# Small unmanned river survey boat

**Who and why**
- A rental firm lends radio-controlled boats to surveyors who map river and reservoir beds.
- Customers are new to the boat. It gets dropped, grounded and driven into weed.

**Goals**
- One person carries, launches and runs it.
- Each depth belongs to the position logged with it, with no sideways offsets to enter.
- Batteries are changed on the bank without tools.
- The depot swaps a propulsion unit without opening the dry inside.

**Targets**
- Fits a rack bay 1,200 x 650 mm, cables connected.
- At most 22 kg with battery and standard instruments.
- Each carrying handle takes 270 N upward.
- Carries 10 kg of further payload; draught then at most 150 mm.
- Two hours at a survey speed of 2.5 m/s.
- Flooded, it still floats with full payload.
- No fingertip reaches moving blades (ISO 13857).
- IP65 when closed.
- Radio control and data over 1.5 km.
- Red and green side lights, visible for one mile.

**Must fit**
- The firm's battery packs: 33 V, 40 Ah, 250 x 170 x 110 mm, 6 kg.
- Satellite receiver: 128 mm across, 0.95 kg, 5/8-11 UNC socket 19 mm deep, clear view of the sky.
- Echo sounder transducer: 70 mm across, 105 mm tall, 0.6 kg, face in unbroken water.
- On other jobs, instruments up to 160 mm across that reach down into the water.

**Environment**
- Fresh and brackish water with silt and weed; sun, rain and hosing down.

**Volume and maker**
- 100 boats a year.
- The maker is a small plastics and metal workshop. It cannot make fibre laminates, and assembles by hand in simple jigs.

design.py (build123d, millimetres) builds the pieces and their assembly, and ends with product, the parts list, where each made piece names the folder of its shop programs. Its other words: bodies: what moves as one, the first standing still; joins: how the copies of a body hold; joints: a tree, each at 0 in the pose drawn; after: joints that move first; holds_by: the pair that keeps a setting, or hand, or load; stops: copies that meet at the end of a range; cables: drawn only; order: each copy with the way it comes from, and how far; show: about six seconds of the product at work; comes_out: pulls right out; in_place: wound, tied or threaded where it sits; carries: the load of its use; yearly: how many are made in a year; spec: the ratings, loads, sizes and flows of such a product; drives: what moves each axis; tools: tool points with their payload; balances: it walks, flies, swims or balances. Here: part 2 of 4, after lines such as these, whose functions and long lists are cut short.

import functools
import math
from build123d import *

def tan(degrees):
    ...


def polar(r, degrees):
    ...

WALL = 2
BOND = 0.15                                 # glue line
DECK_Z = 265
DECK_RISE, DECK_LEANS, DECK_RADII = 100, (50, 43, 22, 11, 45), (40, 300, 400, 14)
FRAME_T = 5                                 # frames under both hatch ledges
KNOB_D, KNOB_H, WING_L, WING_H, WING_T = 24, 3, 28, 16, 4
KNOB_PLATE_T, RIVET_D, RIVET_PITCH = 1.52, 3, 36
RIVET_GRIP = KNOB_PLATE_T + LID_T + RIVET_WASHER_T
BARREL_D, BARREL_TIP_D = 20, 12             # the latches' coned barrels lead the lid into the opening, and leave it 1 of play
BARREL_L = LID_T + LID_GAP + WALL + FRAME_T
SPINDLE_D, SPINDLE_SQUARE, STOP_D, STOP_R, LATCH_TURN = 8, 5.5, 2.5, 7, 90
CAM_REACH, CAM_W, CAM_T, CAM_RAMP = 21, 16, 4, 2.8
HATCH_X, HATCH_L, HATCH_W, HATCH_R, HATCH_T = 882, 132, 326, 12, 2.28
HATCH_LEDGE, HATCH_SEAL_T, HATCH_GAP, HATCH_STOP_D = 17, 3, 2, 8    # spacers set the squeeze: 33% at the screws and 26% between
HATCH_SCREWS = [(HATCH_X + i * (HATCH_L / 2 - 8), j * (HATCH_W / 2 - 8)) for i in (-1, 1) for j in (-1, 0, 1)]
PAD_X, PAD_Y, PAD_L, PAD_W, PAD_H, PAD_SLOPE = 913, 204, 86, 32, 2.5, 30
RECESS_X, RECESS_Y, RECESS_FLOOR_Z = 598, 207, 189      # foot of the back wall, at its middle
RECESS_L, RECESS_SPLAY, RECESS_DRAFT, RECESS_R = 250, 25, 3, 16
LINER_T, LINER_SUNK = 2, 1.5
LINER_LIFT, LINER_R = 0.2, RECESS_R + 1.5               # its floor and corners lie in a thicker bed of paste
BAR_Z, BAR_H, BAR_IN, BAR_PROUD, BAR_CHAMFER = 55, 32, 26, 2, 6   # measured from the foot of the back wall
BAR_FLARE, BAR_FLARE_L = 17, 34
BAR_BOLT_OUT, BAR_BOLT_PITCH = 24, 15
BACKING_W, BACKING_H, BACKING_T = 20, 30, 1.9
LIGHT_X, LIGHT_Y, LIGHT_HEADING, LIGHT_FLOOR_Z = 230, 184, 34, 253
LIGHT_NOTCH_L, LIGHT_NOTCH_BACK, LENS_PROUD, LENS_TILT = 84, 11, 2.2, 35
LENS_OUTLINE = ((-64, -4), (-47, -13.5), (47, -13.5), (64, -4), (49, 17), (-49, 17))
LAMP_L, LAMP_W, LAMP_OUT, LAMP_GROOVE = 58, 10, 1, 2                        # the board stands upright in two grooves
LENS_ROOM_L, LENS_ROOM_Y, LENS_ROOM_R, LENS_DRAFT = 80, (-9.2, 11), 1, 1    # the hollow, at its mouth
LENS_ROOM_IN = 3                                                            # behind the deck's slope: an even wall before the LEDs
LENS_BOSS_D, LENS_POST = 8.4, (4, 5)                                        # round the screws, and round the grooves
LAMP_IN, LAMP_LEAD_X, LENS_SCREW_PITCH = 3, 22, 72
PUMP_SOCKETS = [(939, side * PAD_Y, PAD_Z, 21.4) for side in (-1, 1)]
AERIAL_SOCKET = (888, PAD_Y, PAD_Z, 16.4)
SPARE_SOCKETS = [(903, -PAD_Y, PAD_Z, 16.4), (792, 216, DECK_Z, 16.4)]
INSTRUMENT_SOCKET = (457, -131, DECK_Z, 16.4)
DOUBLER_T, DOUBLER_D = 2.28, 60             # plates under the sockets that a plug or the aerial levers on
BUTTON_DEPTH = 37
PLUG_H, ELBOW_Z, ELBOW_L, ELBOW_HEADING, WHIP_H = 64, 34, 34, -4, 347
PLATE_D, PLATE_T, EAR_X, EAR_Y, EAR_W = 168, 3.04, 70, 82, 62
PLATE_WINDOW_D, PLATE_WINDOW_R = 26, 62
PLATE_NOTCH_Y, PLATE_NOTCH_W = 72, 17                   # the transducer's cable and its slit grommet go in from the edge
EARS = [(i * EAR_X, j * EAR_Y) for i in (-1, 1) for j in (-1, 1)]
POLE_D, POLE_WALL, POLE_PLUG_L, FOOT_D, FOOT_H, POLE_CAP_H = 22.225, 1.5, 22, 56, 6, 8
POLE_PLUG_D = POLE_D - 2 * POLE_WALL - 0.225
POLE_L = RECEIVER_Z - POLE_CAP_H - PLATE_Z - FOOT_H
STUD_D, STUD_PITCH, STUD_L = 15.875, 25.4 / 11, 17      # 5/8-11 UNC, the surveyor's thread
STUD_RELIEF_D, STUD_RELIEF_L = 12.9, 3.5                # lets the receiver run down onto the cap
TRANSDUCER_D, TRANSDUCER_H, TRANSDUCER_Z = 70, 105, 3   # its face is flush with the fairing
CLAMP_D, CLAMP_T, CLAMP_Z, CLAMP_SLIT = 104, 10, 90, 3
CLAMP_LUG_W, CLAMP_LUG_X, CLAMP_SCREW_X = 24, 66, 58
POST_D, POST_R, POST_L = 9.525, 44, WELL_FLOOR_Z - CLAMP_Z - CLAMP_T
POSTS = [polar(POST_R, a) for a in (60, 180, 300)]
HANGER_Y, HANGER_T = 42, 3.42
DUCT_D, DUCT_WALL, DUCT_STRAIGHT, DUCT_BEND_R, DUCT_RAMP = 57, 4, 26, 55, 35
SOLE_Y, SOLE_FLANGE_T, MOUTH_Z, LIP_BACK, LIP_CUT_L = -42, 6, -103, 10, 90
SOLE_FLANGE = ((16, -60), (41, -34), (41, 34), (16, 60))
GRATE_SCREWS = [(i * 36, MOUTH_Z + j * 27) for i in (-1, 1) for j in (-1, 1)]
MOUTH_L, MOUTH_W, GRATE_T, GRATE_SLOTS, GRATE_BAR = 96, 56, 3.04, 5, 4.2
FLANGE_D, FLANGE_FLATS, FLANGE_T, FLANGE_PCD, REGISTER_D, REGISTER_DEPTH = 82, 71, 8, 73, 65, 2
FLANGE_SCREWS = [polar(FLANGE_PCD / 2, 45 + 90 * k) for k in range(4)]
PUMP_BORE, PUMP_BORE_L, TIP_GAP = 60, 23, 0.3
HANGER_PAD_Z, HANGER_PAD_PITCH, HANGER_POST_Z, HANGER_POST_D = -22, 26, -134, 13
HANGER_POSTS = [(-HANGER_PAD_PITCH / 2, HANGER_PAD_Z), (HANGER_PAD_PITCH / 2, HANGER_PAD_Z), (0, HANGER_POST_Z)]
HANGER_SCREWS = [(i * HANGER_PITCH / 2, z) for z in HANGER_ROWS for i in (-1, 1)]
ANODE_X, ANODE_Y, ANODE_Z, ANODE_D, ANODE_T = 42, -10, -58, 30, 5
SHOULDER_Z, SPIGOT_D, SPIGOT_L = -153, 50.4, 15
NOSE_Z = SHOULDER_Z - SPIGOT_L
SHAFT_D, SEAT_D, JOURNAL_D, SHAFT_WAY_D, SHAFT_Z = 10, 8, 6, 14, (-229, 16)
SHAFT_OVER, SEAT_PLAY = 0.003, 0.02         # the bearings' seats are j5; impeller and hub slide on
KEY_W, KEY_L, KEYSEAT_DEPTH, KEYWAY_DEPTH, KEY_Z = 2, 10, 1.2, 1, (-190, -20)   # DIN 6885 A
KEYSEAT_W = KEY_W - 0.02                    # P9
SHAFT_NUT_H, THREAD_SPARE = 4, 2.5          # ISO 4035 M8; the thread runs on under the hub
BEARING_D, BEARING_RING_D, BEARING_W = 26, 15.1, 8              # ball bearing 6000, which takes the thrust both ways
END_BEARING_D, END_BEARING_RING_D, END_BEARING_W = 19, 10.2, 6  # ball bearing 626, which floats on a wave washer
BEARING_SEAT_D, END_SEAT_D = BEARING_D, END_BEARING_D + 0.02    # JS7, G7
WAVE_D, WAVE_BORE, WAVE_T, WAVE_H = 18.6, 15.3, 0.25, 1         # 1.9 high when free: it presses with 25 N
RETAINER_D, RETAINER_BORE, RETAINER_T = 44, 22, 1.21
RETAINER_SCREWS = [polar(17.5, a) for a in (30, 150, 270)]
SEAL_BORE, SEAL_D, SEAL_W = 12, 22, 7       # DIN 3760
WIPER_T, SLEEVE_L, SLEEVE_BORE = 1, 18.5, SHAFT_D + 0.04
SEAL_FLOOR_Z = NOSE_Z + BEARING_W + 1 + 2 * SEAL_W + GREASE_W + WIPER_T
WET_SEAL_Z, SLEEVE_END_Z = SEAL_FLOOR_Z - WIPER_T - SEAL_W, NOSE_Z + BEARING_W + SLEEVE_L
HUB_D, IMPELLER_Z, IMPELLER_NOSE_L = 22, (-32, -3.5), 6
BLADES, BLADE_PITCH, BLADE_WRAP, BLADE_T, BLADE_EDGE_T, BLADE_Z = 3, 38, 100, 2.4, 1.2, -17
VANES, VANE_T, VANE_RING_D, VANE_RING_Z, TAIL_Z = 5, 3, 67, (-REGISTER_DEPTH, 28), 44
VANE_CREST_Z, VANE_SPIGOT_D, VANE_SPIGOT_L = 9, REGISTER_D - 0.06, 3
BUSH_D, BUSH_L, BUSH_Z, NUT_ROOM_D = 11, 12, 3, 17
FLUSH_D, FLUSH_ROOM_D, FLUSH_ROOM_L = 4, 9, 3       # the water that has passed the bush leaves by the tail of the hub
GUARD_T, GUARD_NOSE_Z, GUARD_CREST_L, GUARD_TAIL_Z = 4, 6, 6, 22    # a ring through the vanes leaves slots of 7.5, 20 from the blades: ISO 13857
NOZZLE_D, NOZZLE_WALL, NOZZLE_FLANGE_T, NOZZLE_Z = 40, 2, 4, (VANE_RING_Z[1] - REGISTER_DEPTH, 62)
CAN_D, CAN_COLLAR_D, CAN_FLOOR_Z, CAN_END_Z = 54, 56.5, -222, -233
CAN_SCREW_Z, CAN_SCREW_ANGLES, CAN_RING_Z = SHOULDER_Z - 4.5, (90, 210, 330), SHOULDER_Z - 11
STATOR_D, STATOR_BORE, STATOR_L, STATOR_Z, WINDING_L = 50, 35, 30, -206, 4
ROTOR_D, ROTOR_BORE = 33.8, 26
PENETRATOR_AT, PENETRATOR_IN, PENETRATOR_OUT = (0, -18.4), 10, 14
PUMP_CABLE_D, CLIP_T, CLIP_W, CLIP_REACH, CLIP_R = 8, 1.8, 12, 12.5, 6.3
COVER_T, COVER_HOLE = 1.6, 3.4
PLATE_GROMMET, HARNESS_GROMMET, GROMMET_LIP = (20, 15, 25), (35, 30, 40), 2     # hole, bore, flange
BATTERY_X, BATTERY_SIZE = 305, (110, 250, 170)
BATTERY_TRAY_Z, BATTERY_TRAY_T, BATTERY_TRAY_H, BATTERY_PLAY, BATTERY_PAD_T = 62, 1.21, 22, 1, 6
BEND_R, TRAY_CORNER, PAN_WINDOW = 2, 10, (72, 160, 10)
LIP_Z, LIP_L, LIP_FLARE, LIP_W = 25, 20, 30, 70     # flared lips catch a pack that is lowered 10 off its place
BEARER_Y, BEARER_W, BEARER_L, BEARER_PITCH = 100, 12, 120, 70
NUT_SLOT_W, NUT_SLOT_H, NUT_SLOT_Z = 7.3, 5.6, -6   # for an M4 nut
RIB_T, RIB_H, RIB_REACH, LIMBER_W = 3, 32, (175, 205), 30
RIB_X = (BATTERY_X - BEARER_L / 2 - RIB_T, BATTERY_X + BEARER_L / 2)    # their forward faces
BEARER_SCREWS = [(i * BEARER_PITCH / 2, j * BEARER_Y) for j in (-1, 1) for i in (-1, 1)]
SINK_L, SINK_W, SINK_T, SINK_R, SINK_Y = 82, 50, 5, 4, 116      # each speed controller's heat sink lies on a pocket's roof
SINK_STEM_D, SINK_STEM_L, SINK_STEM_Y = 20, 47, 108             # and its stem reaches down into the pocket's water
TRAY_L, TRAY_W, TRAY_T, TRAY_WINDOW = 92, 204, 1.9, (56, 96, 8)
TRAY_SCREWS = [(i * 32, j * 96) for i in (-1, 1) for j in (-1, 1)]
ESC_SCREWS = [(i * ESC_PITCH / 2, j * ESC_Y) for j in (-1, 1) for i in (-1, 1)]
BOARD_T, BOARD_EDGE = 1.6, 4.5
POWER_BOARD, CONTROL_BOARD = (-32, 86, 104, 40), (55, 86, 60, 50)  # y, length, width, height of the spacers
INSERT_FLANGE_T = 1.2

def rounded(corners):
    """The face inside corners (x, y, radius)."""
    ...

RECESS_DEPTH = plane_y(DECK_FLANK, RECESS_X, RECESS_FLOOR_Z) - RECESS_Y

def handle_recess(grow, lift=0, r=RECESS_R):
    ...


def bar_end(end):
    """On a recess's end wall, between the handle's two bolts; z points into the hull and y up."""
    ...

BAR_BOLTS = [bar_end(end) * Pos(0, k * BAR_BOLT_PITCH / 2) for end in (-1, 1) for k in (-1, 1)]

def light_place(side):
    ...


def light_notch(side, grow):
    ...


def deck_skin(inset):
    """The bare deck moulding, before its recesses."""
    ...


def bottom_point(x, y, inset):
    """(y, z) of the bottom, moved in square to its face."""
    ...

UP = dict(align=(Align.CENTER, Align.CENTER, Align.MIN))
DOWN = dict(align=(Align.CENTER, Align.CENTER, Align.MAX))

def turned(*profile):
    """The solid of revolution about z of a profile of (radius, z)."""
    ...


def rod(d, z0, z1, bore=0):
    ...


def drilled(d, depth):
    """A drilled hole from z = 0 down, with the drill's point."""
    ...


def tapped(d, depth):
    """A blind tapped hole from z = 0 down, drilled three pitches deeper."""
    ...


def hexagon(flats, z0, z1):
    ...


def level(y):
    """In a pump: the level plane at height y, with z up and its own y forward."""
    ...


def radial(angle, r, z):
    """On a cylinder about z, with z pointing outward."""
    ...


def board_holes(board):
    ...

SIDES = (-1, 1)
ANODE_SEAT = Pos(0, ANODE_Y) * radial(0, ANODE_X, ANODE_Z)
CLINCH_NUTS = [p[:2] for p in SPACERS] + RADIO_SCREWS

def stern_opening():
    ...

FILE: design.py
def make_hatch_knob():
    """The latch's wing, which points the way that the cam does."""
    with BuildPart() as knob:
        Cylinder(KNOB_D / 2, KNOB_H, **UP)
        chamfer(knob.edges().sort_by(Axis.Z)[-1], KNOB_H / 2)
        with BuildSketch(Plane.XZ):
            half = [(KNOB_D / 2 - 2, 1, 0), (WING_L / 2 + 1, WING_H, 6)]
            add(rounded(half + [(-x, z, r) for x, z, r in half[::-1]]))
        extrude(amount=WING_T / 2, both=True)
        Cylinder(SPINDLE_D / 2, KNOB_PLATE_T + BARREL_L, **DOWN)
        with Locations((STOP_R, 0, 0)):
            Cylinder(STOP_D / 2, STOP_D - 0.5, **DOWN)
        with Locations((0, 0, -KNOB_PLATE_T - BARREL_L)):
            Box(SPINDLE_SQUARE, SPINDLE_SQUARE, CAM_T - 0.5, **DOWN)
        add(rod(4, *CAM_THREAD), mode=Mode.SUBTRACT)
    return knob.part


CAM_Z = -KNOB_PLATE_T - BARREL_L - CAM_T
CAM_THREAD = (CAM_Z + 0.5, CAM_Z + 10)


def make_latch_cam():  # its ramps run in under the frame, and draw the lid 1.9 down onto the gasket
    with BuildPart() as cam:
        with BuildSketch():
            with Locations(((CAM_REACH - BARREL_TIP_D / 2) / 2, 0)):
                RectangleRounded(CAM_REACH + BARREL_TIP_D / 2, CAM_W, 5)
        extrude(amount=CAM_T)
        with BuildSketch(Plane.YZ):
            half = [(CAM_W / 2, 0), (CAM_W / 2, CAM_T - CAM_RAMP), (1.5, CAM_T)]
            Polygon(*half, *[(-y, z) for y, z in half[::-1]], align=None)
        extrude(amount=CAM_REACH, both=True, mode=Mode.INTERSECT)
        Cylinder(BARREL_TIP_D / 2 - 0.5, CAM_T, **UP)
        Box(SPINDLE_SQUARE + 0.1, SPINDLE_SQUARE + 0.1, CAM_T, **UP, mode=Mode.SUBTRACT)
    return cam.part


def make_stern_hatch():
    with BuildPart() as hatch:
        with BuildSketch():
            with Locations((HATCH_X, 0)):
                RectangleRounded(HATCH_L, HATCH_W, HATCH_R)
            with Locations(*HATCH_SCREWS):
                Circle(2.25, mode=Mode.SUBTRACT)
        extrude(amount=HATCH_T)
    return hatch.part


def stern_ring(thickness, hole):
    with BuildPart() as ring:
        with BuildSketch():
            with Locations((HATCH_X, 0)):
                RectangleRounded(HATCH_L - 1, HATCH_W - 1, HATCH_R)
            add(stern_opening(), mode=Mode.SUBTRACT)
            with Locations(*HATCH_SCREWS):
                Circle(hole / 2, mode=Mode.SUBTRACT)
        extrude(amount=thickness)
    return ring.part


def make_stern_gasket():
    return stern_ring(HATCH_SEAL_T, HATCH_STOP_D)


def make_stern_frame():  # stiffens the ledge between the screws
    return stern_ring(FRAME_T, 4.5)


# ======== Handles, doublers and lights

LINER_H = DECK_Z - RECESS_FLOOR_Z - LINER_SUNK
LINER_EDGE = Plane((0, RECESS_DEPTH - LINER_SUNK, 0), z_dir=(0, 1, tan(DECK_LEANS[3])))


def make_handle_liner():
    """Bonded into the deck's recess, where it doubles the wall that the handle pulls on."""
    with BuildPart() as liner:
        add(handle_recess(-BOND, LINER_LIFT, LINER_R))
        add(handle_recess(-BOND - LINER_T, LINER_LIFT, LINER_R), mode=Mode.SUBTRACT)
        split(bisect_by=Plane.XY.offset(LINER_H), keep=Keep.BOTTOM)
        split(bisect_by=LINER_EDGE, keep=Keep.BOTTOM)
        add([bolt * rod(6.6, -LINER_T - 1, 1) for bolt in BAR_BOLTS], mode=Mode.SUBTRACT)
    return liner.part


BAR_LOW, BAR_HIGH = BAR_Z - BAR_H / 2, BAR_Z + BAR_H / 2
BAR_STRIP = [(BAR_IN - BAR_FLARE - 4, BAR_LOW),
             *[(RECESS_DEPTH + BAR_PROUD - z * tan(DECK_LEANS[3]) - back, z)
               for back, z in ((BAR_CHAMFER / 2, BAR_LOW), (0, BAR_LOW + BAR_CHAMFER / 2), (0, BAR_HIGH - BAR_CHAMFER), (BAR_CHAMFER, BAR_HIGH))],
             (BAR_IN - BAR_FLARE - 4, BAR_HIGH)]
BAR_INSERT_D, BAR_INSERT_L, BAR_INSERT_DEPTH = 8, 12.7, 14      # heat-set insert M6


def bar_plan():
    """The bar from above: hollowed for the fingers, and flared toward its ends."""
    half = [(RECESS_L / 2 - BAR_FLARE_L, BAR_IN, 30), (RECESS_L / 2 + BAR_FLARE_L, BAR_IN - 2 * BAR_FLARE, 0), (RECESS_L / 2 + BAR_FLARE_L, 2 * RECESS_DEPTH, 0)]
    return rounded(half + [(-x, y, r) for x, y, r in half[::-1]])


def make_handle_bar():
    seat = Pos(0, 0, -BOND - LINER_T)
    with BuildPart() as bar:
        extrude(Pos(0, 0, BAR_LOW) * bar_plan(), amount=BAR_H)
        chamfer(bar.edges().filter_by(Plane.XY), BAR_CHAMFER / 2)
        with BuildSketch(Plane.YZ):
            Polygon(*BAR_STRIP, align=None)
        extrude(amount=RECESS_L, both=True, mode=Mode.INTERSECT)
        for end in SIDES:
            split(bisect_by=Plane(bar_end(end) * seat), keep=Keep.BOTTOM)
        add([bolt * seat * drilled(BAR_INSERT_D, BAR_INSERT_DEPTH) for bolt in BAR_BOLTS], mode=Mode.SUBTRACT)
    return bar.part


def make_handle_backing():
    with BuildPart() as plate:
        with BuildSketch():
            RectangleRounded(BACKING_W, BACKING_H, 5)
            with GridLocations(0, BAR_BOLT_PITCH, 1, 2):
                Circle(3.3, mode=Mode.SUBTRACT)
        extrude(amount=BACKING_T)
    return plate.part


def pad_doubler(*fittings):
    with BuildPart() as plate:
        with BuildSketch():
            RectangleRounded(PAD_L - 3, PAD_W - 3, 12.5)
            for x, _, _, hole in fittings:
                with Locations((x - PAD_X, 0)):
                    Circle(hole / 2, mode=Mode.SUBTRACT)
        extrude(amount=DOUBLER_T)
    return plate.part


def make_port_doubler():
    return pad_doubler(PUMP_SOCKETS[0], SPARE_SOCKETS[0])


def make_starboard_doubler():
    return pad_doubler(PUMP_SOCKETS[1], AERIAL_SOCKET)


def make_socket_doubler():  # under the instrument socket
    with BuildPart() as plate:
        Cylinder(DOUBLER_D / 2, DOUBLER_T, **UP)
        Hole(INSTRUMENT_SOCKET[3] / 2)
    return plate.part


LENS_ROOF = DECK_Z - LIGHT_FLOOR_Z          # the hollow's roof, which seats the lamp board, over the notch's floor
LENS_SEAT = LENS_ROOF - 1                   # the screw heads' seat
LENS_TAPER, LAMP_Y = LENS_ROOF * tan(LENS_DRAFT), LAMP_OUT + BOARD_T / 2
LENS_PLANE = Plane.XY.offset(LENS_ROOF).rotated((-LENS_TILT, 0, 0))


def lens_hollow():
    back, front = LENS_ROOM_Y
    with BuildPart(mode=Mode.PRIVATE) as hollow:
        with BuildSketch(), Locations((0, (back + front) / 2)):
            RectangleRounded(LENS_ROOM_L, front - back, LENS_ROOM_R)
        extrude(amount=LENS_ROOF, taper=LENS_DRAFT)
        # Screw bosses, joined to the end walls, and the posts that hold the board
        with BuildSketch(Plane.XY.offset(LENS_ROOF)):
            with Locations((0, -LAMP_IN)), GridLocations(LENS_ROOM_L, 0, 2, 1):
                SlotCenterToCenter(LENS_ROOM_L - LENS_SCREW_PITCH, LENS_BOSS_D + 2 * LENS_TAPER)
            with Locations((0, LAMP_Y)), GridLocations(LAMP_L - 2 * (LAMP_GROOVE + LENS_TAPER) + LENS_POST[0], 0, 2, 1):
                Rectangle(*LENS_POST)
        extrude(amount=-LENS_ROOF, taper=LENS_DRAFT, mode=Mode.SUBTRACT)
        fillet(hollow.edges().group_by(Axis.Z)[-1], LENS_ROOM_R / 2)
    return hollow.part


@functools.cache
def make_starboard_lens():
    """Wraps the deck's edge and fills the notch under it; the lamp board in its hollow faces the horizon."""
    home = light_place(1).inverse()
    with BuildPart() as lens:
        with BuildSketch(LENS_PLANE):
            add(rounded([(x, y, 2) for x, y in LENS_OUTLINE]))
        extrude(amount=22, both=True)
        add(home * deck_skin(-LENS_PROUD), mode=Mode.INTERSECT)
        add(home * (deck_skin(-BOND) - light_notch(1, -BOND)), mode=Mode.SUBTRACT)
        add(lens_hollow() & Pos(0, -LENS_ROOM_IN) * home * deck_skin(0), mode=Mode.SUBTRACT)
        with BuildSketch(), Locations((0, LAMP_Y)):
            Rectangle(LAMP_L + 2 * (BOND + LENS_TAPER), BOARD_T + 2 * (BOND + LENS_TAPER))
        extrude(amount=LENS_ROOF + BOND, taper=LENS_DRAFT, mode=Mode.SUBTRACT)
        with Locations((0, -LAMP_IN, 0)), GridLocations(LENS_SCREW_PITCH, 0, 2, 1):
            Cone(3.4 / 2 + LENS_TAPER, 3.4 / 2, LENS_SEAT, **UP, mode=Mode.SUBTRACT)
            add(rod(6.4, LENS_SEAT, 20), mode=Mode.SUBTRACT)
    return lens.part


def make_port_lens():
    with BuildPart() as lens:
        add(make_starboard_lens())
        mirror(about=Plane.XZ, mode=Mode.REPLACE)
    return lens.part


def bare_board(length, width, holes=()):
    with BuildPart() as board:
        with BuildSketch():
            Rectangle(length, width)
            if holes:
                with Locations(*holes):
                    Circle(1.6, mode=Mode.SUBTRACT)
        extrude(amount=BOARD_T)
    return board.part


def make_port_lamp_board():
    return bare_board(LAMP_L, LAMP_W)


def make_starboard_lamp_board():
    return bare_board(LAMP_L, LAMP_W)


# ======== Instrument mount

def make_instrument_plate():
    with BuildPart() as plate:
        with BuildSketch() as outline:
            Circle(PLATE_D / 2)
            for x, y in EARS[:2]:
                SlotCenterPoint((0, 0), (x, y), EAR_W)
            fillet([v for v in outline.vertices() if abs(math.hypot(v.X, v.Y) - PLATE_D / 2) < 0.1 and abs(v.Y) > 1], 10)
            Circle(4.5, mode=Mode.SUBTRACT)
            with Locations(*EARS, *POSTS):
                Circle(2.75, mode=Mode.SUBTRACT)
            with PolarLocations(PLATE_WINDOW_R, 5, 150, 300):
                Circle(PLATE_WINDOW_D / 2, mode=Mode.SUBTRACT)
            with Locations((0, PLATE_NOTCH_Y)):
                Circle(PLATE_GROMMET[0] / 2, mode=Mode.SUBTRACT)
                Rectangle(PLATE_NOTCH_W, PLATE_D / 2 - PLATE_NOTCH_Y + 1, align=(Align.CENTER, Align.MIN), mode=Mode.SUBTRACT)
        extrude(amount=PLATE_T)
    return plate.part


def make_pole():
    with BuildPart() as pole:
        Cylinder(POLE_D / 2, POLE_L, **UP)
        Hole(POLE_D / 2 - POLE_WALL)
    return pole.part


FOOT_PROFILE = [(FOOT_D / 2, 0), (FOOT_D / 2, FOOT_H - 2), (FOOT_D / 2 - 2, FOOT_H), (POLE_PLUG_D / 2, FOOT_H),
                (POLE_PLUG_D / 2, FOOT_H + POLE_PLUG_L - 1), (POLE_PLUG_D / 2 - 1, FOOT_H + POLE_PLUG_L)]
FOOT_TAP = 16


def make_pole_foot():
    with BuildPart() as foot:
        add(turned((0, 0), *FOOT_PROFILE, (0, FOOT_H + POLE_PLUG_L)))
        add(Rot(180, 0, 0) * tapped(8, FOOT_TAP), mode=Mode.SUBTRACT)
    return foot.part


CAP_PROFILE = [(POLE_PLUG_D / 2 - 1, -POLE_CAP_H - POLE_PLUG_L), (POLE_PLUG_D / 2, 1 - POLE_CAP_H - POLE_PLUG_L), (POLE_PLUG_D / 2, -POLE_CAP_H),
               (POLE_D / 2, -POLE_CAP_H), (POLE_D / 2, 0), (STUD_D / 2, 0), (STUD_D / 2, STUD_L - 1.8), (STUD_D / 2 - 1.8, STUD_L)]


def make_pole_cap():
    with BuildPart() as cap:
        add(turned((0, -POLE_CAP_H - POLE_PLUG_L), *CAP_PROFILE, (0, STUD_L)))
        add(rod(POLE_D, 0, STUD_RELIEF_L, STUD_RELIEF_D), mode=Mode.SUBTRACT)
    return cap.part


POST_TAP = 12


def make_clamp_post():
    with BuildPart() as post:
        Cylinder(POST_D / 2, POST_L, **UP)
        with Locations(Pos(0, 0, POST_L), Rot(180, 0, 0)):
            add(tapped(5, POST_TAP), mode=Mode.SUBTRACT)
    return post.part


def clamp_outline():
    with BuildSketch(mode=Mode.PRIVATE) as outline:
        Circle(CLAMP_D / 2)
        Rectangle(CLAMP_LUG_X, CLAMP_LUG_W, align=(Align.MIN, Align.CENTER))
        Circle(TRANSDUCER_D / 2, mode=Mode.SUBTRACT)
        Rectangle(CLAMP_LUG_X, CLAMP_SLIT, align=(Align.MIN, Align.CENTER), mode=Mode.SUBTRACT)
    return outline.face()


def make_transducer_clamp():  # a slit ring that one screw draws shut
    with BuildPart() as clamp:
        extrude(clamp_outline(), amount=CLAMP_T)
        with Locations(*POSTS):
            Hole(2.75)
        with Locations(Pos(CLAMP_SCREW_X, 0, CLAMP_T / 2) * Rot(90, 0, 0)):
            Hole(2.25)
    return clamp.part


# ======== Jet pump

def duct(d, aft, down):
    """The water's way: along the shaft, then down a ramp through the sole."""
    dz, dy = polar(1, DUCT_RAMP)
    knee = Vector(0, -DUCT_BEND_R * (1 - dz), -DUCT_STRAIGHT - DUCT_BEND_R * dy)
    with BuildPart(mode=Mode.PRIVATE) as way:
        with BuildLine() as path:
            Line((0, 0, aft), (0, 0, -DUCT_STRAIGHT))
            TangentArc((0, 0, -DUCT_STRAIGHT), knee, tangent=(0, 0, -1))
            Line(knee, knee - Vector(0, dy, dz) * down)
        with BuildSketch(Plane.XY.offset(aft)) as bore:
            Circle(d / 2)
        sweep(bore.sketch, path.wire())
    return way.part


def intake_casting(stock):
    """The outside of the intake housing; its mould parts on x = 0, and stock lies on the faces to be machined."""
    with BuildPart(mode=Mode.PRIVATE) as casting:
        # Sole flange
        with BuildSketch(Plane.XZ):
            Polygon(*[(x, MOUTH_Z + z) for x, z in SOLE_FLANGE], *[(-x, MOUTH_Z + z) for x, z in SOLE_FLANGE[::-1]], align=None)
        extrude(amount=10 - SOLE_Y)
        with BuildSketch():
            crown, fall = SOLE_Y + SOLE_FLANGE_T, 50 * tan(1.5)
            Polygon((-50, crown - fall), (-50, SOLE_Y - 20), (50, SOLE_Y - 20), (50, crown - fall), (0, crown), align=None)
        extrude(amount=-200, mode=Mode.INTERSECT)
        add(duct(DUCT_D + 2 * DUCT_WALL, -1, 120))
        # Nozzle flange, and the boss of seals, bearing and motor can
        with BuildPart():
            add(turned((0, -FLANGE_T - 5), (DUCT_D / 2, -FLANGE_T - 5), (FLANGE_D / 2, -FLANGE_T), (FLANGE_D / 2, stock), (0, stock)))
            with BuildSketch():
                flat = FLANGE_FLATS / 2
                Polygon(*[(i * x, i * y) for i in (1, -1) for x, y in ((flat, flat * (tan(1.5) - 1)), (flat, flat * (1 - tan(1.5))), (0, flat))], align=None)
            extrude(amount=2 * FLANGE_T, both=True, mode=Mode.INTERSECT)
        collar = CAN_COLLAR_D / 2
        spigot = [(collar, NOSE_Z - stock)] if stock else [(SPIGOT_D / 2 - 1, NOSE_Z), (SPIGOT_D / 2, NOSE_Z + 1), (SPIGOT_D / 2, SHOULDER_Z), (collar, SHOULDER_Z)]
        add(turned((0, NOSE_Z - stock), *spigot, (collar, SHOULDER_Z + 4), (17, SHOULDER_Z + 12), (12, SHOULDER_Z + 28), (11, SHOULDER_Z + 70), (0, SHOULDER_Z + 70)))
        # Post and pad for the hanger, and the anode's boss
        add(level(0) * Pos(0, -HANGER_POST_Z) * rod(HANGER_POST_D, 0, HANGER_Y + stock))
        with BuildSketch(Plane(level(0) * Pos(0, -HANGER_PAD_Z))):
            end, r = (HANGER_PAD_PITCH + HANGER_POST_D) / 2, HANGER_POST_D / 2
            add(rounded([(i * x, i * z, corner) for i in (1, -1) for x, z, corner in ((end, -r, r - 1), (end, r, r - 1), (0, r + end * tan(2), 0))]))
        extrude(amount=HANGER_Y + stock)
        add(ANODE_SEAT * turned((0, -15), (9, -15), (7, 0), (0, 0)))
        split(bisect_by=Plane(level(SOLE_Y - stock)), keep=Keep.TOP)
    return casting.part


def intake_passage(aft=1):
    """The cored passage; its lip is cut back to a blunt edge."""
    with BuildPart(mode=Mode.PRIVATE) as passage:
        add(duct(DUCT_D, aft, 135))
        with BuildSketch(Plane(level(SOLE_Y - 20))):
            with Locations((0, -MOUTH_Z - LIP_BACK)):
                Ellipse(MOUTH_W / 2 - 1, LIP_CUT_L / 2)
        extrude(amount=30)
    return passage.part


HANGER_TAP, CAN_TAP, RETAINER_TAP, ANODE_TAP = 7.5, 7, 8, 8.2


def make_intake_housing():
    with BuildPart() as housing:
        add(intake_casting(0))
        add(intake_passage(), mode=Mode.SUBTRACT)
        add([rod(PUMP_BORE, -PUMP_BORE_L, 0) + rod(REGISTER_D, -REGISTER_DEPTH, 0),
             turned((0, NOSE_Z), (BEARING_SEAT_D / 2 + 0.5, NOSE_Z), (BEARING_SEAT_D / 2, NOSE_Z + 0.5), (BEARING_SEAT_D / 2, NOSE_Z + BEARING_W),
                    (SEAL_D / 2 + 0.5, NOSE_Z + BEARING_W), (SEAL_D / 2, NOSE_Z + BEARING_W + 0.5),
                    (SEAL_D / 2, SEAL_FLOOR_Z), (SHAFT_WAY_D / 2, SEAL_FLOOR_Z), (SHAFT_WAY_D / 2, -70), (0, -70))], mode=Mode.SUBTRACT)
        with Locations(*FLANGE_SCREWS):
            add(rod(4, -FLANGE_T - 4, 0), mode=Mode.SUBTRACT)
        with Locations(*[level(HANGER_Y) * Pos(x, -z) for x, z in HANGER_POSTS]):
            add(tapped(4, HANGER_TAP), mode=Mode.SUBTRACT)
        add(ANODE_SEAT * tapped(4, ANODE_TAP), mode=Mode.SUBTRACT)
        with Locations(*[Pos(x, y, NOSE_Z) * Rot(180, 0, 0) for x, y in RETAINER_SCREWS]):
            add(tapped(3, RETAINER_TAP), mode=Mode.SUBTRACT)
        with Locations(*[level(SOLE_Y) * Pos(x, -z) for x, z in GRATE_SCREWS]):
            add(rod(3, 0, SOLE_FLANGE_T), mode=Mode.SUBTRACT)
        with Locations(*[radial(a, SPIGOT_D / 2, CAN_SCREW_Z) for a in CAN_SCREW_ANGLES]):
            add(tapped(3, CAN_TAP), mode=Mode.SUBTRACT)
    return housing.part


def make_bearing_retainer():
    """Clamps the main bearing's outer ring, and takes the thrust ahead."""
    with BuildPart() as retainer:
        with BuildSketch():
            Circle(RETAINER_D / 2)
            Circle(RETAINER_BORE / 2, mode=Mode.SUBTRACT)
            with Locations(*RETAINER_SCREWS):
                Circle(1.7, mode=Mode.SUBTRACT)
        extrude(amount=RETAINER_T)
    return retainer.part


def keyed_bore(z0, z1):
    with BuildPart(mode=Mode.PRIVATE) as bore:
        with BuildSketch(Plane.XY.offset(z0)) as outline:
            Circle(SEAT_D / 2)
            Rectangle(SEAT_D / 2 + KEYWAY_DEPTH, KEY_W, align=(Align.MIN, Align.CENTER))
        extrude(outline.sketch, amount=z1 - z0)
    return bore.part


def helicoid(r0, r1, low, high, start, end, edge=1):
    """A strip on the blades' helix between two angles; low and high are measured along the shaft from the helix, and shrink by edge at both ends."""
    with BuildPart(mode=Mode.PRIVATE) as strip:
        for k in range(9):
            angle = start + (end - start) * k / 8
            z, share = BLADE_Z + BLADE_PITCH * angle / 360, 1 - (1 - edge) * (k / 4 - 1) ** 2
            with BuildSketch(Plane.XZ.rotated((0, 0, angle))):
                Polygon((r0, z + share * low), (r1, z + share * low), (r1, z + share * high), (r0, z + share * high), align=None)
        loft()
    return strip.part

def impeller_casting(stock):
    nose, tail = IMPELLER_Z
    blade = helicoid(HUB_D / 2 - 2, PUMP_BORE / 2 + 0.4, -BLADE_T / 2, BLADE_T / 2, 0, BLADE_WRAP, BLADE_EDGE_T / BLADE_T)
    with BuildPart(mode=Mode.PRIVATE) as casting:
        add(turned((0, nose), (SHAFT_D / 2 + 2, nose), (HUB_D / 2, nose + IMPELLER_NOSE_L), (HUB_D / 2, tail + stock), (0, tail + stock)))
        with PolarLocations(0, BLADES, 10):
            add(blade)
    return casting.part


def make_impeller():
    """Keyed on the shaft and held by a nut: it comes off aft, once nozzle and vane ring are off."""
    # Balancing to G6.3, by grinding the hub's aft face, is left out
    with BuildPart() as impeller:
        add(impeller_casting(0))
        Cylinder(PUMP_BORE / 2 - TIP_GAP, 100, mode=Mode.INTERSECT)
        add(keyed_bore(*IMPELLER_Z), mode=Mode.SUBTRACT)
    return impeller.part


HUB_TAIL = [(HUB_D / 2, VANE_RING_Z[1] - 6), (HUB_D / 2 - 2, VANE_RING_Z[1] + 3), (FLUSH_D / 2 + 1.5, TAIL_Z)]


def vane_ring_casting(stock):
    front, back = VANE_RING_Z
    with BuildPart(mode=Mode.PRIVATE) as casting:
        add(rod(VANE_RING_D, front - stock, back + stock, PUMP_BORE))
        add(turned((0, front - stock), (HUB_D / 2, front - stock), *HUB_TAIL, (0, TAIL_Z)))
        for k in range(VANES):
            with BuildSketch(Plane.YZ.rotated((0, 0, 18 + 360 / VANES * k)).offset(HUB_D / 2 - 3)):
                half = [(0.9, front + 2), (VANE_T / 2, VANE_CREST_Z), (0.9, back - 3)]
                Polygon(*half, *[(-t, z) for t, z in half[::-1]], align=None)
        extrude(amount=(PUMP_BORE - HUB_D) / 2 + 4)
        with Locations(*[(x, y, VANE_CREST_Z) for x, y in FLANGE_SCREWS]):    # lugs that key it on the nozzle's screws
            Cylinder(4.5, 4)
        half = [(0.9, GUARD_NOSE_Z), (GUARD_T / 2, VANE_CREST_Z), (GUARD_T / 2, VANE_CREST_Z + GUARD_CREST_L), (0.9, GUARD_TAIL_Z)]
        add(turned(*[((PUMP_BORE + HUB_D) / 4 + way * t, z) for way in SIDES for t, z in half[::way]]))
    return casting.part


def make_vane_ring():
    front, back = VANE_RING_Z
    with BuildPart() as ring:
        add(vane_ring_casting(0))
        for z in (front, back - VANE_SPIGOT_L):
            add(rod(VANE_RING_D + 1, z, z + VANE_SPIGOT_L, VANE_SPIGOT_D), mode=Mode.SUBTRACT)
        with Locations(*FLANGE_SCREWS):
            Hole(2.1)
        add(rod(NUT_ROOM_D, front, BUSH_Z) + rod(BUSH_D, BUSH_Z, BUSH_Z + BUSH_L) + rod(FLUSH_D, BUSH_Z, TAIL_Z), mode=Mode.SUBTRACT)
        add(Pos(0, 0, BUSH_Z) * Rot(180, 0, 0) * drilled(FLUSH_ROOM_D, BUSH_L + FLUSH_ROOM_L), mode=Mode.SUBTRACT)
    return ring.part


BUSH_PROFILE = [(BUSH_D / 2 + 0.04, 0), (BUSH_D / 2 + 0.04, BUSH_L - 1), (BUSH_D / 2 - 0.35, BUSH_L)]   # 0.08 tight
BUSH_BORE = JOURNAL_D + 0.2
FLUTE_D, FLUTES = 2.381, [polar(2.7, a) for a in (90, 210, 330)]


def make_tail_bush():
    """Acetal, which insulates the shaft from the vane ring; the pump's own water runs through its flutes and carries the silt off."""
    with BuildPart() as bush:
        add(turned((BUSH_BORE / 2, 0), *BUSH_PROFILE, (BUSH_BORE / 2, BUSH_L)))
        with Locations(*FLUTES):
            Hole(FLUTE_D / 2)
    return bush.part


NOZZLE_SEAT_Z = NOZZLE_Z[0] + NOZZLE_FLANGE_T
NOZZLE_OUTSIDE = [(FLANGE_D / 2, NOZZLE_Z[0]), (FLANGE_D / 2, NOZZLE_SEAT_Z), (PUMP_BORE / 2 + NOZZLE_WALL, NOZZLE_SEAT_Z),
                  (NOZZLE_D / 2 + NOZZLE_WALL, NOZZLE_Z[1] - 5), (NOZZLE_D / 2 + NOZZLE_WALL, NOZZLE_Z[1] - 0.5), (NOZZLE_D / 2 + NOZZLE_WALL - 0.5, NOZZLE_Z[1])]
NOZZLE_INSIDE = [(REGISTER_D / 2 + 0.4, NOZZLE_Z[0]), (REGISTER_D / 2, NOZZLE_Z[0] + 0.4), (REGISTER_D / 2, VANE_RING_Z[1]), (PUMP_BORE / 2, VANE_RING_Z[1]),
                 (NOZZLE_D / 2, NOZZLE_Z[1] - 6), (NOZZLE_D / 2, NOZZLE_Z[1])]


def make_nozzle():
    with BuildPart() as nozzle:
        add(turned(*NOZZLE_OUTSIDE, *NOZZLE_INSIDE[::-1]))
        with Locations(*FLANGE_SCREWS):
            Hole(2.25)
    return nozzle.part


CAN_MOUTH_D, CAN_SEAT_D, CAN_ROOM_D = SPIGOT_D + 0.06, STATOR_D + 0.05, 47.8
CAN_GROOVE_D, CAN_GROOVE_W = 52.8, 2        # O-ring 50 x 1.5, squeezed by a fifth
END_SEAT_Z = CAN_FLOOR_Z - END_BEARING_W - WAVE_H
CAN_OUTSIDE = [(CAN_D / 2 - 1, CAN_END_Z), (CAN_D / 2, CAN_END_Z + 1), (CAN_D / 2, NOSE_Z - 3), (CAN_COLLAR_D / 2, NOSE_Z - 1), (CAN_COLLAR_D / 2, SHOULDER_Z)]
CAN_INSIDE = [(CAN_MOUTH_D / 2 + 0.5, SHOULDER_Z), (CAN_MOUTH_D / 2, SHOULDER_Z - 1), (CAN_MOUTH_D / 2, NOSE_Z - 1), (CAN_SEAT_D / 2, NOSE_Z - 2), (CAN_SEAT_D / 2, STATOR_Z),
              (CAN_ROOM_D / 2, STATOR_Z), (CAN_ROOM_D / 2, CAN_FLOOR_Z), (END_SEAT_D / 2 + 0.3, CAN_FLOOR_Z), (END_SEAT_D / 2, CAN_FLOOR_Z - 0.3),
              (END_SEAT_D / 2, END_SEAT_Z), (7.5, END_SEAT_Z), (7.5, CAN_END_Z + 2)]


def make_motor_can():
    with BuildPart() as can:
        add(turned((0, CAN_END_Z), *CAN_OUTSIDE, *CAN_INSIDE, (0, CAN_END_Z + 2)))
        add(rod(CAN_GROOVE_D, CAN_RING_Z - CAN_GROOVE_W / 2, CAN_RING_Z + CAN_GROOVE_W / 2), mode=Mode.SUBTRACT)
        with Locations(*[radial(a, CAN_D / 2, CAN_SCREW_Z) for a in CAN_SCREW_ANGLES]):
            Cylinder(1.6, 8, mode=Mode.SUBTRACT)
        with Locations(PENETRATOR_AT):
            add(rod(10, CAN_END_Z, CAN_FLOOR_Z), mode=Mode.SUBTRACT)
    return can.part


ROTOR_HUB_PROFILE = [(ROTOR_BORE / 2 - 0.5, STATOR_Z), (ROTOR_BORE / 2 - 0.02, STATOR_Z + 0.5), (ROTOR_BORE / 2 - 0.02, STATOR_Z + STATOR_L),
                     (15, STATOR_Z + STATOR_L), (15, STATOR_Z + STATOR_L + 3), (7.3, STATOR_Z + STATOR_L + 3), (7.3, NOSE_Z)]
HUB_RECESS_D, HUB_RECESS_L = SHAFT_D + 0.3, 14      # clears the shaft's step, and shortens the keyway


def make_rotor_hub():
    """Carries the magnets; through it, the shaft's nut clamps the main bearing's inner ring and the seals' sleeve on the collar."""
    with BuildPart() as hub:
        add(turned((0, STATOR_Z), *ROTOR_HUB_PROFILE, (0, NOSE_Z)))
        add(keyed_bore(STATOR_Z, NOSE_Z) + rod(HUB_RECESS_D, NOSE_Z - HUB_RECESS_L, NOSE_Z), mode=Mode.SUBTRACT)
    return hub.part


JOURNAL_R, SEAT_R, SHAFT_R, SEAL_R = (JOURNAL_D + SHAFT_OVER) / 2, (SEAT_D - SEAT_PLAY) / 2, (SHAFT_D + SHAFT_OVER) / 2, SEAL_BORE / 2
SHAFT_THREADS = ((CAN_FLOOR_Z, STATOR_Z + THREAD_SPARE), (BUSH_Z - 1, IMPELLER_Z[1] - THREAD_SPARE))
SHAFT_LEAD, SHAFT_COLLAR_L = 3, 10      # cones lead the bearing and the seals' lips on; the collar throttles the way that silt could take


def shaft_end(tip, start, end):
    """A journal, and the thread behind it."""
    way = math.copysign(1, start - tip)
    return [(JOURNAL_R - 0.4, tip), (JOURNAL_R, tip + way * 0.8), (JOURNAL_R, start), (SEAT_D / 2 - 0.6, start), (SEAT_R, start + way * 0.6), (SEAT_R, end)]


# Each half from its tip to the collar behind the seals' sleeve
SHAFT_FORE = [*shaft_end(SHAFT_Z[0], *SHAFT_THREADS[0]), (SEAT_R, NOSE_Z - SHAFT_LEAD), (SHAFT_R, NOSE_Z), (SHAFT_R, SLEEVE_END_Z), (SEAL_R, SLEEVE_END_Z)]
SHAFT_AFT = [*shaft_end(SHAFT_Z[1], *SHAFT_THREADS[1]), (SEAT_R, IMPELLER_Z[0]), (SHAFT_D / 2, IMPELLER_Z[0]),
             (SHAFT_D / 2, SLEEVE_END_Z + SHAFT_COLLAR_L + SHAFT_LEAD), (SEAL_R, SLEEVE_END_Z + SHAFT_COLLAR_L)]
KEYS = [radial(0, SEAT_D / 2 - KEYSEAT_DEPTH, z) for z in KEY_Z]


def make_pump_shaft():
    """Goes in from the motor's side with the main bearing on it; keys and threads pass clear inside the seals' lips."""
    with BuildPart() as shaft:
        add(turned((0, SHAFT_Z[0]), *SHAFT_FORE, *SHAFT_AFT[::-1], (0, SHAFT_Z[1])))
        with BuildSketch(*map(Plane, KEYS)):
            SlotOverall(KEY_L, KEYSEAT_W)
        extrude(amount=KEY_W, mode=Mode.SUBTRACT)
    return shaft.part


def make_seal_sleeve():
    """The seals' lips run on it: 55 HRC, plunge-ground to Ra 0.4, and renewed with them. The main bearing clamps it, and compound seals its bore."""
    with BuildPart() as liner:
        Cylinder(SEAL_R, SLEEVE_L, **UP)
        Hole(SLEEVE_BORE / 2)
    return liner.part


def hanger_outline():
    (x, aft), (_, fore) = HANGER_SCREWS[1], HANGER_SCREWS[3]
    half = [(HANGER_PAD_PITCH / 2 + 6, -HANGER_PAD_Z - 9, 6), (x + 6, -aft - 12, 6), (x + 6, -aft + 8, 6), (12, -aft + 14, 6),
            (12, -fore - 14, 6), (x + 6, -fore - 8, 6), (x + 6, -fore + 8, 6)]
    with BuildSketch(mode=Mode.PRIVATE) as outline:
        add(rounded(half + [(-u, v, r) for u, v, r in half[::-1]]))
        with Locations(*[(u, -z) for u, z in HANGER_SCREWS]):
            Circle(2.75, mode=Mode.SUBTRACT)
    return outline.face()


def make_pump_hanger():
    with BuildPart() as hanger:
        extrude(hanger_outline(), amount=HANGER_T)
        with Locations(*[(x, -z, HANGER_T) for x, z in HANGER_POSTS]):
            CounterSinkHole(2.25, 4.5, counter_sink_angle=90)
    return hanger.part


def make_intake_grate():
    pitch = (MOUTH_W + GRATE_BAR) / GRATE_SLOTS
    with BuildPart() as grate:
        with BuildSketch():
            add(rounded([(i * (x + 1), i * z - MOUTH_Z, 6) for i in (1, -1) for x, z in SOLE_FLANGE]))
            for k in range(-(GRATE_SLOTS // 2), GRATE_SLOTS // 2 + 1):
                with Locations((k * pitch, -MOUTH_Z)):
                    SlotOverall(MOUTH_L - 5 * k * k, pitch - GRATE_BAR, rotation=90, mode=Mode.SUBTRACT)
            with Locations(*[(x, -z) for x, z in GRATE_SCREWS]):
                Circle(COVER_HOLE / 2, mode=Mode.SUBTRACT)
        extrude(amount=GRATE_T)
    return grate.part


# ======== Battery bay and electronics

@functools.cache
def make_starboard_bearer():
    """Bonded on the V bottom; its level top carries the battery tray, whose nuts slide in from inboard."""
    with BuildPart() as bearer:
        for k in range(-2, 3):
            x = k * BEARER_L / 4
            with BuildSketch(Plane.YZ.offset(x)):
                foot = [(y, bottom_point(BATTERY_X + x, BEARER_Y + y, WALL + BOND)[1] - BATTERY_TRAY_Z) for y in (-BEARER_W / 2, BEARER_W / 2)]
                Polygon(*foot, (BEARER_W / 2, 0), (-BEARER_W / 2, 0), align=None)
        loft()
        with GridLocations(BEARER_PITCH, 0, 2, 1):
            Cylinder(2.25, -NUT_SLOT_Z, **DOWN, mode=Mode.SUBTRACT)
            with Locations((0, 4.2 - BEARER_W / 2, NUT_SLOT_Z)):
                Box(NUT_SLOT_W, BEARER_W, NUT_SLOT_H, **DOWN, mode=Mode.SUBTRACT)
    return bearer.part


def make_port_bearer():
    with BuildPart() as bearer:
        add(make_starboard_bearer())
        mirror(about=Plane.XZ, mode=Mode.REPLACE)
    return bearer.part


def rib(x, reach):
    """Carries the bearers' load out to the chines; bilge water passes under its middle. Its own x is the boat's y, and its own y is up."""
    limber, tip, bearer = (bottom_point(x, y, WALL + BOND) for y in (LIMBER_W / 2, reach, BEARER_Y))
    half = [(*limber, 0), (*tip, 0), (reach, tip[1] + RIB_H / 3, 3), (BEARER_Y + BEARER_W, bearer[1] + RIB_H, 20), (2 * LIMBER_W, limber[1] + 1.5 * RIB_H, 20)]
    with BuildPart() as web:
        with BuildSketch():
            add(rounded(half + [(-y, z, r) for y, z, r in half[::-1]]))
        extrude(amount=RIB_T)
    return web.part


def make_fore_rib():
    return rib(RIB_X[0], RIB_REACH[0])


def make_aft_rib():
    return rib(RIB_X[1], RIB_REACH[1])


PAN_L, PAN_W = (size + 2 * BATTERY_PLAY for size in BATTERY_SIZE[:2])


def pan_section(inside, lips):
    """Across the battery tray: floor and two flanges, with or without their flared lips."""
    t, a = BATTERY_TRAY_T, inside / 2
    top = [(a + t, BATTERY_TRAY_H, 0), (a, BATTERY_TRAY_H, 0)]
    if lips:
        (up, out), (across, rise) = polar(LIP_L, LIP_FLARE), polar(t, LIP_FLARE)
        top = [(a + t, LIP_Z, BEND_R), (a + t + out, LIP_Z + up, 0), (a + t + out - across, LIP_Z + up + rise, 0), (a, LIP_Z + t * tan(LIP_FLARE / 2), BEND_R + t)]
    half = [(a + t, 0, BEND_R + t), *top, (a, t, BEND_R)]
    return rounded(half + [(-x, z, r) for x, z, r in half[::-1]])


def make_battery_tray():
    t = BATTERY_TRAY_T
    with BuildPart() as tray:
        for plane, inside, length, lips in ((Plane.XZ, PAN_L, PAN_W - 2 * TRAY_CORNER, False), (Plane.XZ, PAN_L, LIP_W, True), (Plane.YZ, PAN_W, PAN_L - 2 * TRAY_CORNER, True)):
            with BuildSketch(plane):
                add(pan_section(inside, lips))
            extrude(amount=length / 2, both=True)
        with BuildSketch():
            RectangleRounded(*PAN_WINDOW)
        extrude(amount=t, mode=Mode.SUBTRACT)
        with Locations(*BEARER_SCREWS):
            Hole(2.25)
    return tray.part


def make_battery_pad():
    with BuildPart() as pad:
        with BuildSketch():
            RectangleRounded(BATTERY_SIZE[0] - 6, BATTERY_SIZE[1] - 20, 5)
            RectangleRounded(*PAN_WINDOW, mode=Mode.SUBTRACT)
            with Locations(*BEARER_SCREWS):
                Circle(5, mode=Mode.SUBTRACT)
        extrude(amount=BATTERY_PAD_T)
    return pad.part


SINK_HOLES = [(x, y - SINK_STEM_Y) for x, y in TRAY_SCREWS + ESC_SCREWS if y > 0]


def sink_outline():
    with BuildSketch(mode=Mode.PRIVATE) as outline:
        with Locations((0, SINK_Y - SINK_STEM_Y)):
            RectangleRounded(SINK_L, SINK_W, SINK_R)
    return outline.face()


def make_heat_sink():
    """Bonded over its hole in the pocket's roof, it leads a controller's 21 W to the water at 1.5 K a watt: no water enters the hull."""
    with BuildPart() as sink:
        extrude(sink_outline(), amount=SINK_T)
        with Locations(*SINK_HOLES):
            Hole(1.5)
        Cylinder(SINK_STEM_D / 2, SINK_STEM_L, **DOWN)
        chamfer(sink.edges().sort_by(Axis.Z)[0], 1)
    return sink.part


def make_electronics_tray():
    """Goes in through the stern hatch, and bridges the sump from one heat sink to the other."""
    with BuildPart() as tray:
        with BuildSketch():
            RectangleRounded(TRAY_L, TRAY_W, 6)
            with Locations((0, POWER_BOARD[0])):
                RectangleRounded(*TRAY_WINDOW, mode=Mode.SUBTRACT)
            with Locations(*TRAY_SCREWS):
                Circle(1.7, mode=Mode.SUBTRACT)
            with Locations(*CLINCH_NUTS):
                Circle(2.1, mode=Mode.SUBTRACT)
        extrude(amount=TRAY_T)
    return tray.part


def make_power_board():
    return bare_board(*POWER_BOARD[1:3], board_holes(POWER_BOARD))


def make_control_board():
    return bare_board(*CONTROL_BOARD[1:3], board_holes(CONTROL_BOARD))


# ======== Standard parts

HEADS = {"ISO4762": {3: (5.5, 3, 2.5), 4: (7, 4, 3), 5: (8.5, 5, 4), 8: (13, 8, 6)},      # diameter, height, key
         "ISO7380": {3: (5.7, 1.65, 2), 4: (7.6, 2.2, 2.5), 5: (9.5, 2.75, 3), 6: (10.5, 3.3, 4)},
         "ISO10642": {4: (8.96, 2.48, 2.5)}}


@functools.cache
def screw(standard, d, length):
    across, high, key = HEADS[standard][d]
    r, head, tip = d / 2, across / 2, 0.12 * d
    crown = {"ISO4762": [(r, 0), (head, 0), (head, 0.9 * high), (0.9 * head, high)],
             "ISO7380": [(r, 0), (head, 0), (head, 0.15 * high), (0.9 * head, 0.4 * high), (0.68 * head, 0.76 * high), (0.44 * head, high)],
             "ISO10642": [(r, -high), (head, 0)]}[standard]
    top = crown[-1][1]
    with BuildPart() as part:
        add(turned((0, -length), (r - tip, -length), (r, tip - length), *crown, (0, top)))
        add(hexagon(key, top - 0.6 * high, top), mode=Mode.SUBTRACT)
    return part.part


def make_handle_screw():  # ISO 7380-2
    with BuildPart() as part:
        add(screw("ISO7380", 6, 16))
        Cylinder(6.8, 1.2, **UP)
    return part.part


def make_plate_rivet():
    head = [(RIVET_D / 2, 0), (2.6, 0), (2.2, 0.9), (1.3, 1.55), (0, 1.8)]
    with BuildPart() as rivet:
        add(turned(*[(r, -RIVET_GRIP - z) for r, z in head[::-1]], *head))
    return rivet.part


@functools.cache
def sleeve(d, bore, z0, z1):
    """Bearing rings, heat-set inserts, washers and magnet rings."""
    with BuildPart() as part:
        add(rod(d, z0, z1, bore))
    return part.part


@functools.cache
def nut(flats, d, high):
    with BuildPart() as part:
        add(hexagon(flats, 0, high))
        Hole(d / 2)
    return part.part


BLIND_INSERTS = {3: (14, 8), 4: (15, 9), 5: (17, 12)}     # flange, depth of thread


@functools.cache
def blind_insert(d):
    """Bonded behind a wall by its flange on z = 0; its closed end keeps the water out"""
    flange, depth = BLIND_INSERTS[d]
    with BuildPart() as insert:
        Cylinder(flange / 2, INSERT_FLANGE_T, **DOWN)
        Cylinder(d / 2 + 1.5, depth + 1.2, **DOWN)
        Cylinder(d / 2, depth, **DOWN, mode=Mode.SUBTRACT)
    return insert.part


def make_clinch_nut():
    with BuildPart() as clinch:
        add(turned((1.5, -0.9), (2.1, -0.9), (2.1, 0), (3.15, 0), (3.15, 1.5), (1.5, 1.5)))
    return clinch.part


@functools.cache
def spacer(high):
    with BuildPart() as part:
        add(hexagon(5.5, 0, high))
        Cylinder(1.5, 6, **DOWN)
        add(rod(3, high - 6, high), mode=Mode.SUBTRACT)
    return part.part


def make_clamp_nut():
    with BuildPart() as part:
        add(hexagon(7, 0, 3.2))
        Cylinder(3.2, 5, **UP)
        Hole(2)
    return part.part


@functools.cache
def grommet(hole, bore, flange, panel):
    with BuildPart() as ring:
        with Locations((0, 0, GROMMET_LIP / 2), (0, 0, -panel - GROMMET_LIP / 2)):
            Cylinder(flange / 2, GROMMET_LIP)
        fillet(ring.edges(), 0.4 * GROMMET_LIP)
        Cylinder(hole / 2, panel, **DOWN)
        Hole(bore / 2)
        fillet(ring.edges().filter_by(GeomType.CIRCLE).group_by(SortBy.RADIUS)[1], 0.2 * GROMMET_LIP)
    return ring.part


def make_cable_clip():  # hangs under z = 0, with its loop toward +y
    with BuildPart() as clip:
        with BuildSketch(Plane.YZ):
            Polygon((-CLIP_W / 2, -CLIP_T), (CLIP_REACH, -CLIP_T), (CLIP_REACH, 0), (-CLIP_W / 2, 0), align=None)
            with Locations((CLIP_REACH, -CLIP_R)):
                Circle(CLIP_R)
                Circle(PUMP_CABLE_D / 2, mode=Mode.SUBTRACT)
        extrude(amount=CLIP_W / 2, both=True)
        Hole(2.65)
    return clip.part


def make_star_knob():  # DIN 6336, 25
    with BuildPart() as knob:
        with BuildSketch(Plane.XY.offset(8)) as star:
            Circle(12.5)
            with PolarLocations(14.5, 7):
                Circle(4.2, mode=Mode.SUBTRACT)
            fillet(star.vertices(), 1.5)
        extrude(amount=8)
        Cylinder(6, 8, **UP)
        Cylinder(2.5, 16, **DOWN)
    return knob.part


def make_shaft_seal():  # its open side faces the water
    r, out = SEAL_R, SEAL_D / 2
    with BuildPart() as seal:
        add(turned((r + 1, 0), (out, 0), (out, SEAL_W), (out - 1.6, SEAL_W), (out - 1.6, 1.6), (r + 2.2, 1.6), (r + 2.2, 6), (r + 0.8, 6), (r, 5), (r, 4.5)))
    return seal.part


def make_shaft_key():
    with BuildPart() as key:
        with BuildSketch():
            SlotOverall(KEY_L, KEY_W)
        extrude(amount=KEY_W)
        chamfer(key.edges().filter_by(Plane.XY), 0.2)
    return key.part


def make_wave_washer():
    wave = (WAVE_H - WAVE_T) / 2
    rims = [Edge.make_spline([(*polar(d / 2, a), wave + polar(wave, 3 * a)[0]) for a in range(0, 360, 10)], periodic=True) for d in (WAVE_BORE, WAVE_D)]
    with BuildPart() as washer:
        extrude(Face.make_surface_from_curves(*rims), amount=WAVE_T, dir=(0, 0, 1))
    return washer.part


def make_anode():  # bears on bare metal
    with BuildPart() as anode:
        Cylinder(ANODE_D / 2, ANODE_T, **UP)
        chamfer(anode.edges().sort_by(Axis.Z)[-1], 2)
        with Locations((0, 0, ANODE_T)):
            CounterSinkHole(2.25, 4.5, counter_sink_angle=90)
    return anode.part


def make_can_o_ring():
    with BuildPart() as ring:
        Torus(25.75, 0.75)
    return ring.part


def make_motor_stator():  # nine teeth
    with BuildPart() as stack:
        with BuildSketch():
            Circle(STATOR_D / 2)
            Circle(STATOR_BORE / 2, mode=Mode.SUBTRACT)
            with PolarLocations(20.4, 9):
                RectangleRounded(4, 9, 1, mode=Mode.SUBTRACT)
        extrude(amount=STATOR_L)
    return stack.part


def make_motor_winding():
    with BuildPart() as winding:
        with BuildSketch():
            with PolarLocations(20.4, 9):
                RectangleRounded(4, 9, 1)
        extrude(amount=STATOR_L)
        for z in (-WINDING_L, STATOR_L):
            add(rod(STATOR_D - 4.2, z, z + WINDING_L, STATOR_BORE + 1))
    return winding.part


def make_penetrator():
    with BuildPart() as entry:
        add(hexagon(14, -6, 0))
        Cylinder(6.5, PENETRATOR_OUT, **DOWN)
        Cylinder(5, PENETRATOR_IN, **UP)
    return entry.part


# ======== Deck fittings

def make_pump_socket():
    with BuildPart() as socket:
        add(turned((0, -20), (8, -20), (8, -14), (10.5, -14), (10.5, 0), (15, 0), (15, 4), (12, 4), (12, 15), (0, 15)))
    return socket.part


def fluted(d, z0, z1, bore, flutes):
    with BuildPart() as ring:
        add(turned((bore / 2, z0), (d / 2, z0), (d / 2, z1 - 3), (d / 2 - 2, z1), (bore / 2, z1)))
        with Locations((0, 0, z0 + 3)), PolarLocations(d / 2 + 1.2, flutes, 15):
            Cylinder(2.2, z1 - z0, **UP, mode=Mode.SUBTRACT)
    return ring.part


def make_plug_ring():
    return fluted(31, 4.5, 22, 24, 12)


def make_plug_body():
    with BuildPart() as body:
        add(turned((0, 15), (12, 15), (12, 45), (9, 45), (9, PLUG_H), (6, PLUG_H), (5.5, PLUG_H + 3), (0, PLUG_H + 3)))
    return body.part


def make_plug_gland():
    return fluted(27, 45, PLUG_H, 18, 8)


def make_spare_socket():
    with BuildPart() as socket:
        add(turned((0, -16), (8, -16), (8, 0), (13, 0), (13, 3), (9, 3), (9, 10), (0, 10)))
    return socket.part


TRANSDUCER_PLUG_L = 42


def make_transducer_plug():
    with BuildPart() as plug:
        add(fluted(23, 3, 17, 0, 10))
        add(turned((0, 17), (8, 17), (8, 32), (4, TRANSDUCER_PLUG_L), (0, TRANSDUCER_PLUG_L)))
        Cylinder(9, 10, **UP, mode=Mode.SUBTRACT)
    return plug.part


def make_socket_cap():
    with BuildPart() as cap:
        add(fluted(25, 3, 13, 0, 10))
        Cylinder(9, 10, **UP, mode=Mode.SUBTRACT)
        with BuildSketch(Plane.XY.offset(13)):
            with Locations((6, 0)):
                SlotOverall(22, 9)
        extrude(amount=2)
    return cap.part


def make_aerial_socket():
    with BuildPart() as socket:
        add(turned((0, -16), (8, -16), (8, 0), (15, 0), (15, 3), (12, 6), (8, 6), (8, 18), (0, 18)))
    return socket.part


def make_aerial_base():
    with BuildPart() as base:
        add(turned((8, 6), (13.5, 6), (13.5, 30), (12, 52), (10, 55), (0, 55), (0, 19), (8, 19)))
    return base.part


def make_aerial_whip():
    spring = [(r, 62 + 5 * k + dz) for k in range(10) for r, dz in ((5.5, 0), (7, 1.5), (7, 3.5))]
    with BuildPart() as whip:
        add(turned((0, 55), (8, 55), (8, 61), *spring, (5.5, 112), (2, 128), (2, 155), (5, 159), (5, 205), (1.6, 211),
                   (1.6, WHIP_H - 10), (3, WHIP_H - 9), (3, WHIP_H), (0, WHIP_H)))
    return whip.part


def make_power_button():
    with BuildPart() as button:
        add(turned((0, -30), (8.5, -30), (8.5, -16), (9.5, -16), (9.5, 0), (11, 0), (11, 1.2), (10.2, 2), (7.5, 2), (7.5, 1), (7.25, 1), (7.25, 2.3), (0, 2.3)))
        with Locations((0, 0, -BUTTON_DEPTH)), GridLocations(4.75, 0, 3, 1):
            Box(0.5, 2.8, 8, **UP)
    return button.part


def make_pressure_vent():
    with BuildPart() as vent:
        add(hexagon(17, 0, 3))
        add(turned((0, -10), (6, -10), (6, 3), (8.2, 3), (8.2, 8), (7, 9), (0, 9)))
    return vent.part


def make_instrument_socket():
    with BuildPart() as socket:
        add(turned((0, -16), (8, -16), (8, 0), (10, 0), (10, 3), (6, 3), (6, 17), (0, 17)))
    return socket.part


def make_instrument_plug_ring():
    return fluted(16, 7, 22, 12, 10)


def make_instrument_plug():
    with BuildPart() as plug:
        add(turned((0, 17), (6, 17), (6, 22), (7.5, 22), (7.5, ELBOW_Z + 6), (5.5, ELBOW_Z + 8), (0, ELBOW_Z + 8)))
        ribs = [(r - 0.2 * k, 20 + 3.5 * k + dz) for k in range(4) for r, dz in ((4, 0), (4, 1.5), (5.2, 1.5), (5.2, 3.5))]    # strain relief
        add(radial(0, 0, ELBOW_Z) * turned((0, 0), (6.5, 0), (6.5, 18), *ribs, (0, ELBOW_L)))
        with BuildSketch(Plane.XZ):     # lug for a cap's lanyard
            with Locations((-8, ELBOW_Z - 6)):
                RectangleRounded(10, 7, 3)
            with Locations((-10, ELBOW_Z - 6)):
                Circle(1.25, mode=Mode.SUBTRACT)
        extrude(amount=1, both=True)
    return plug.part
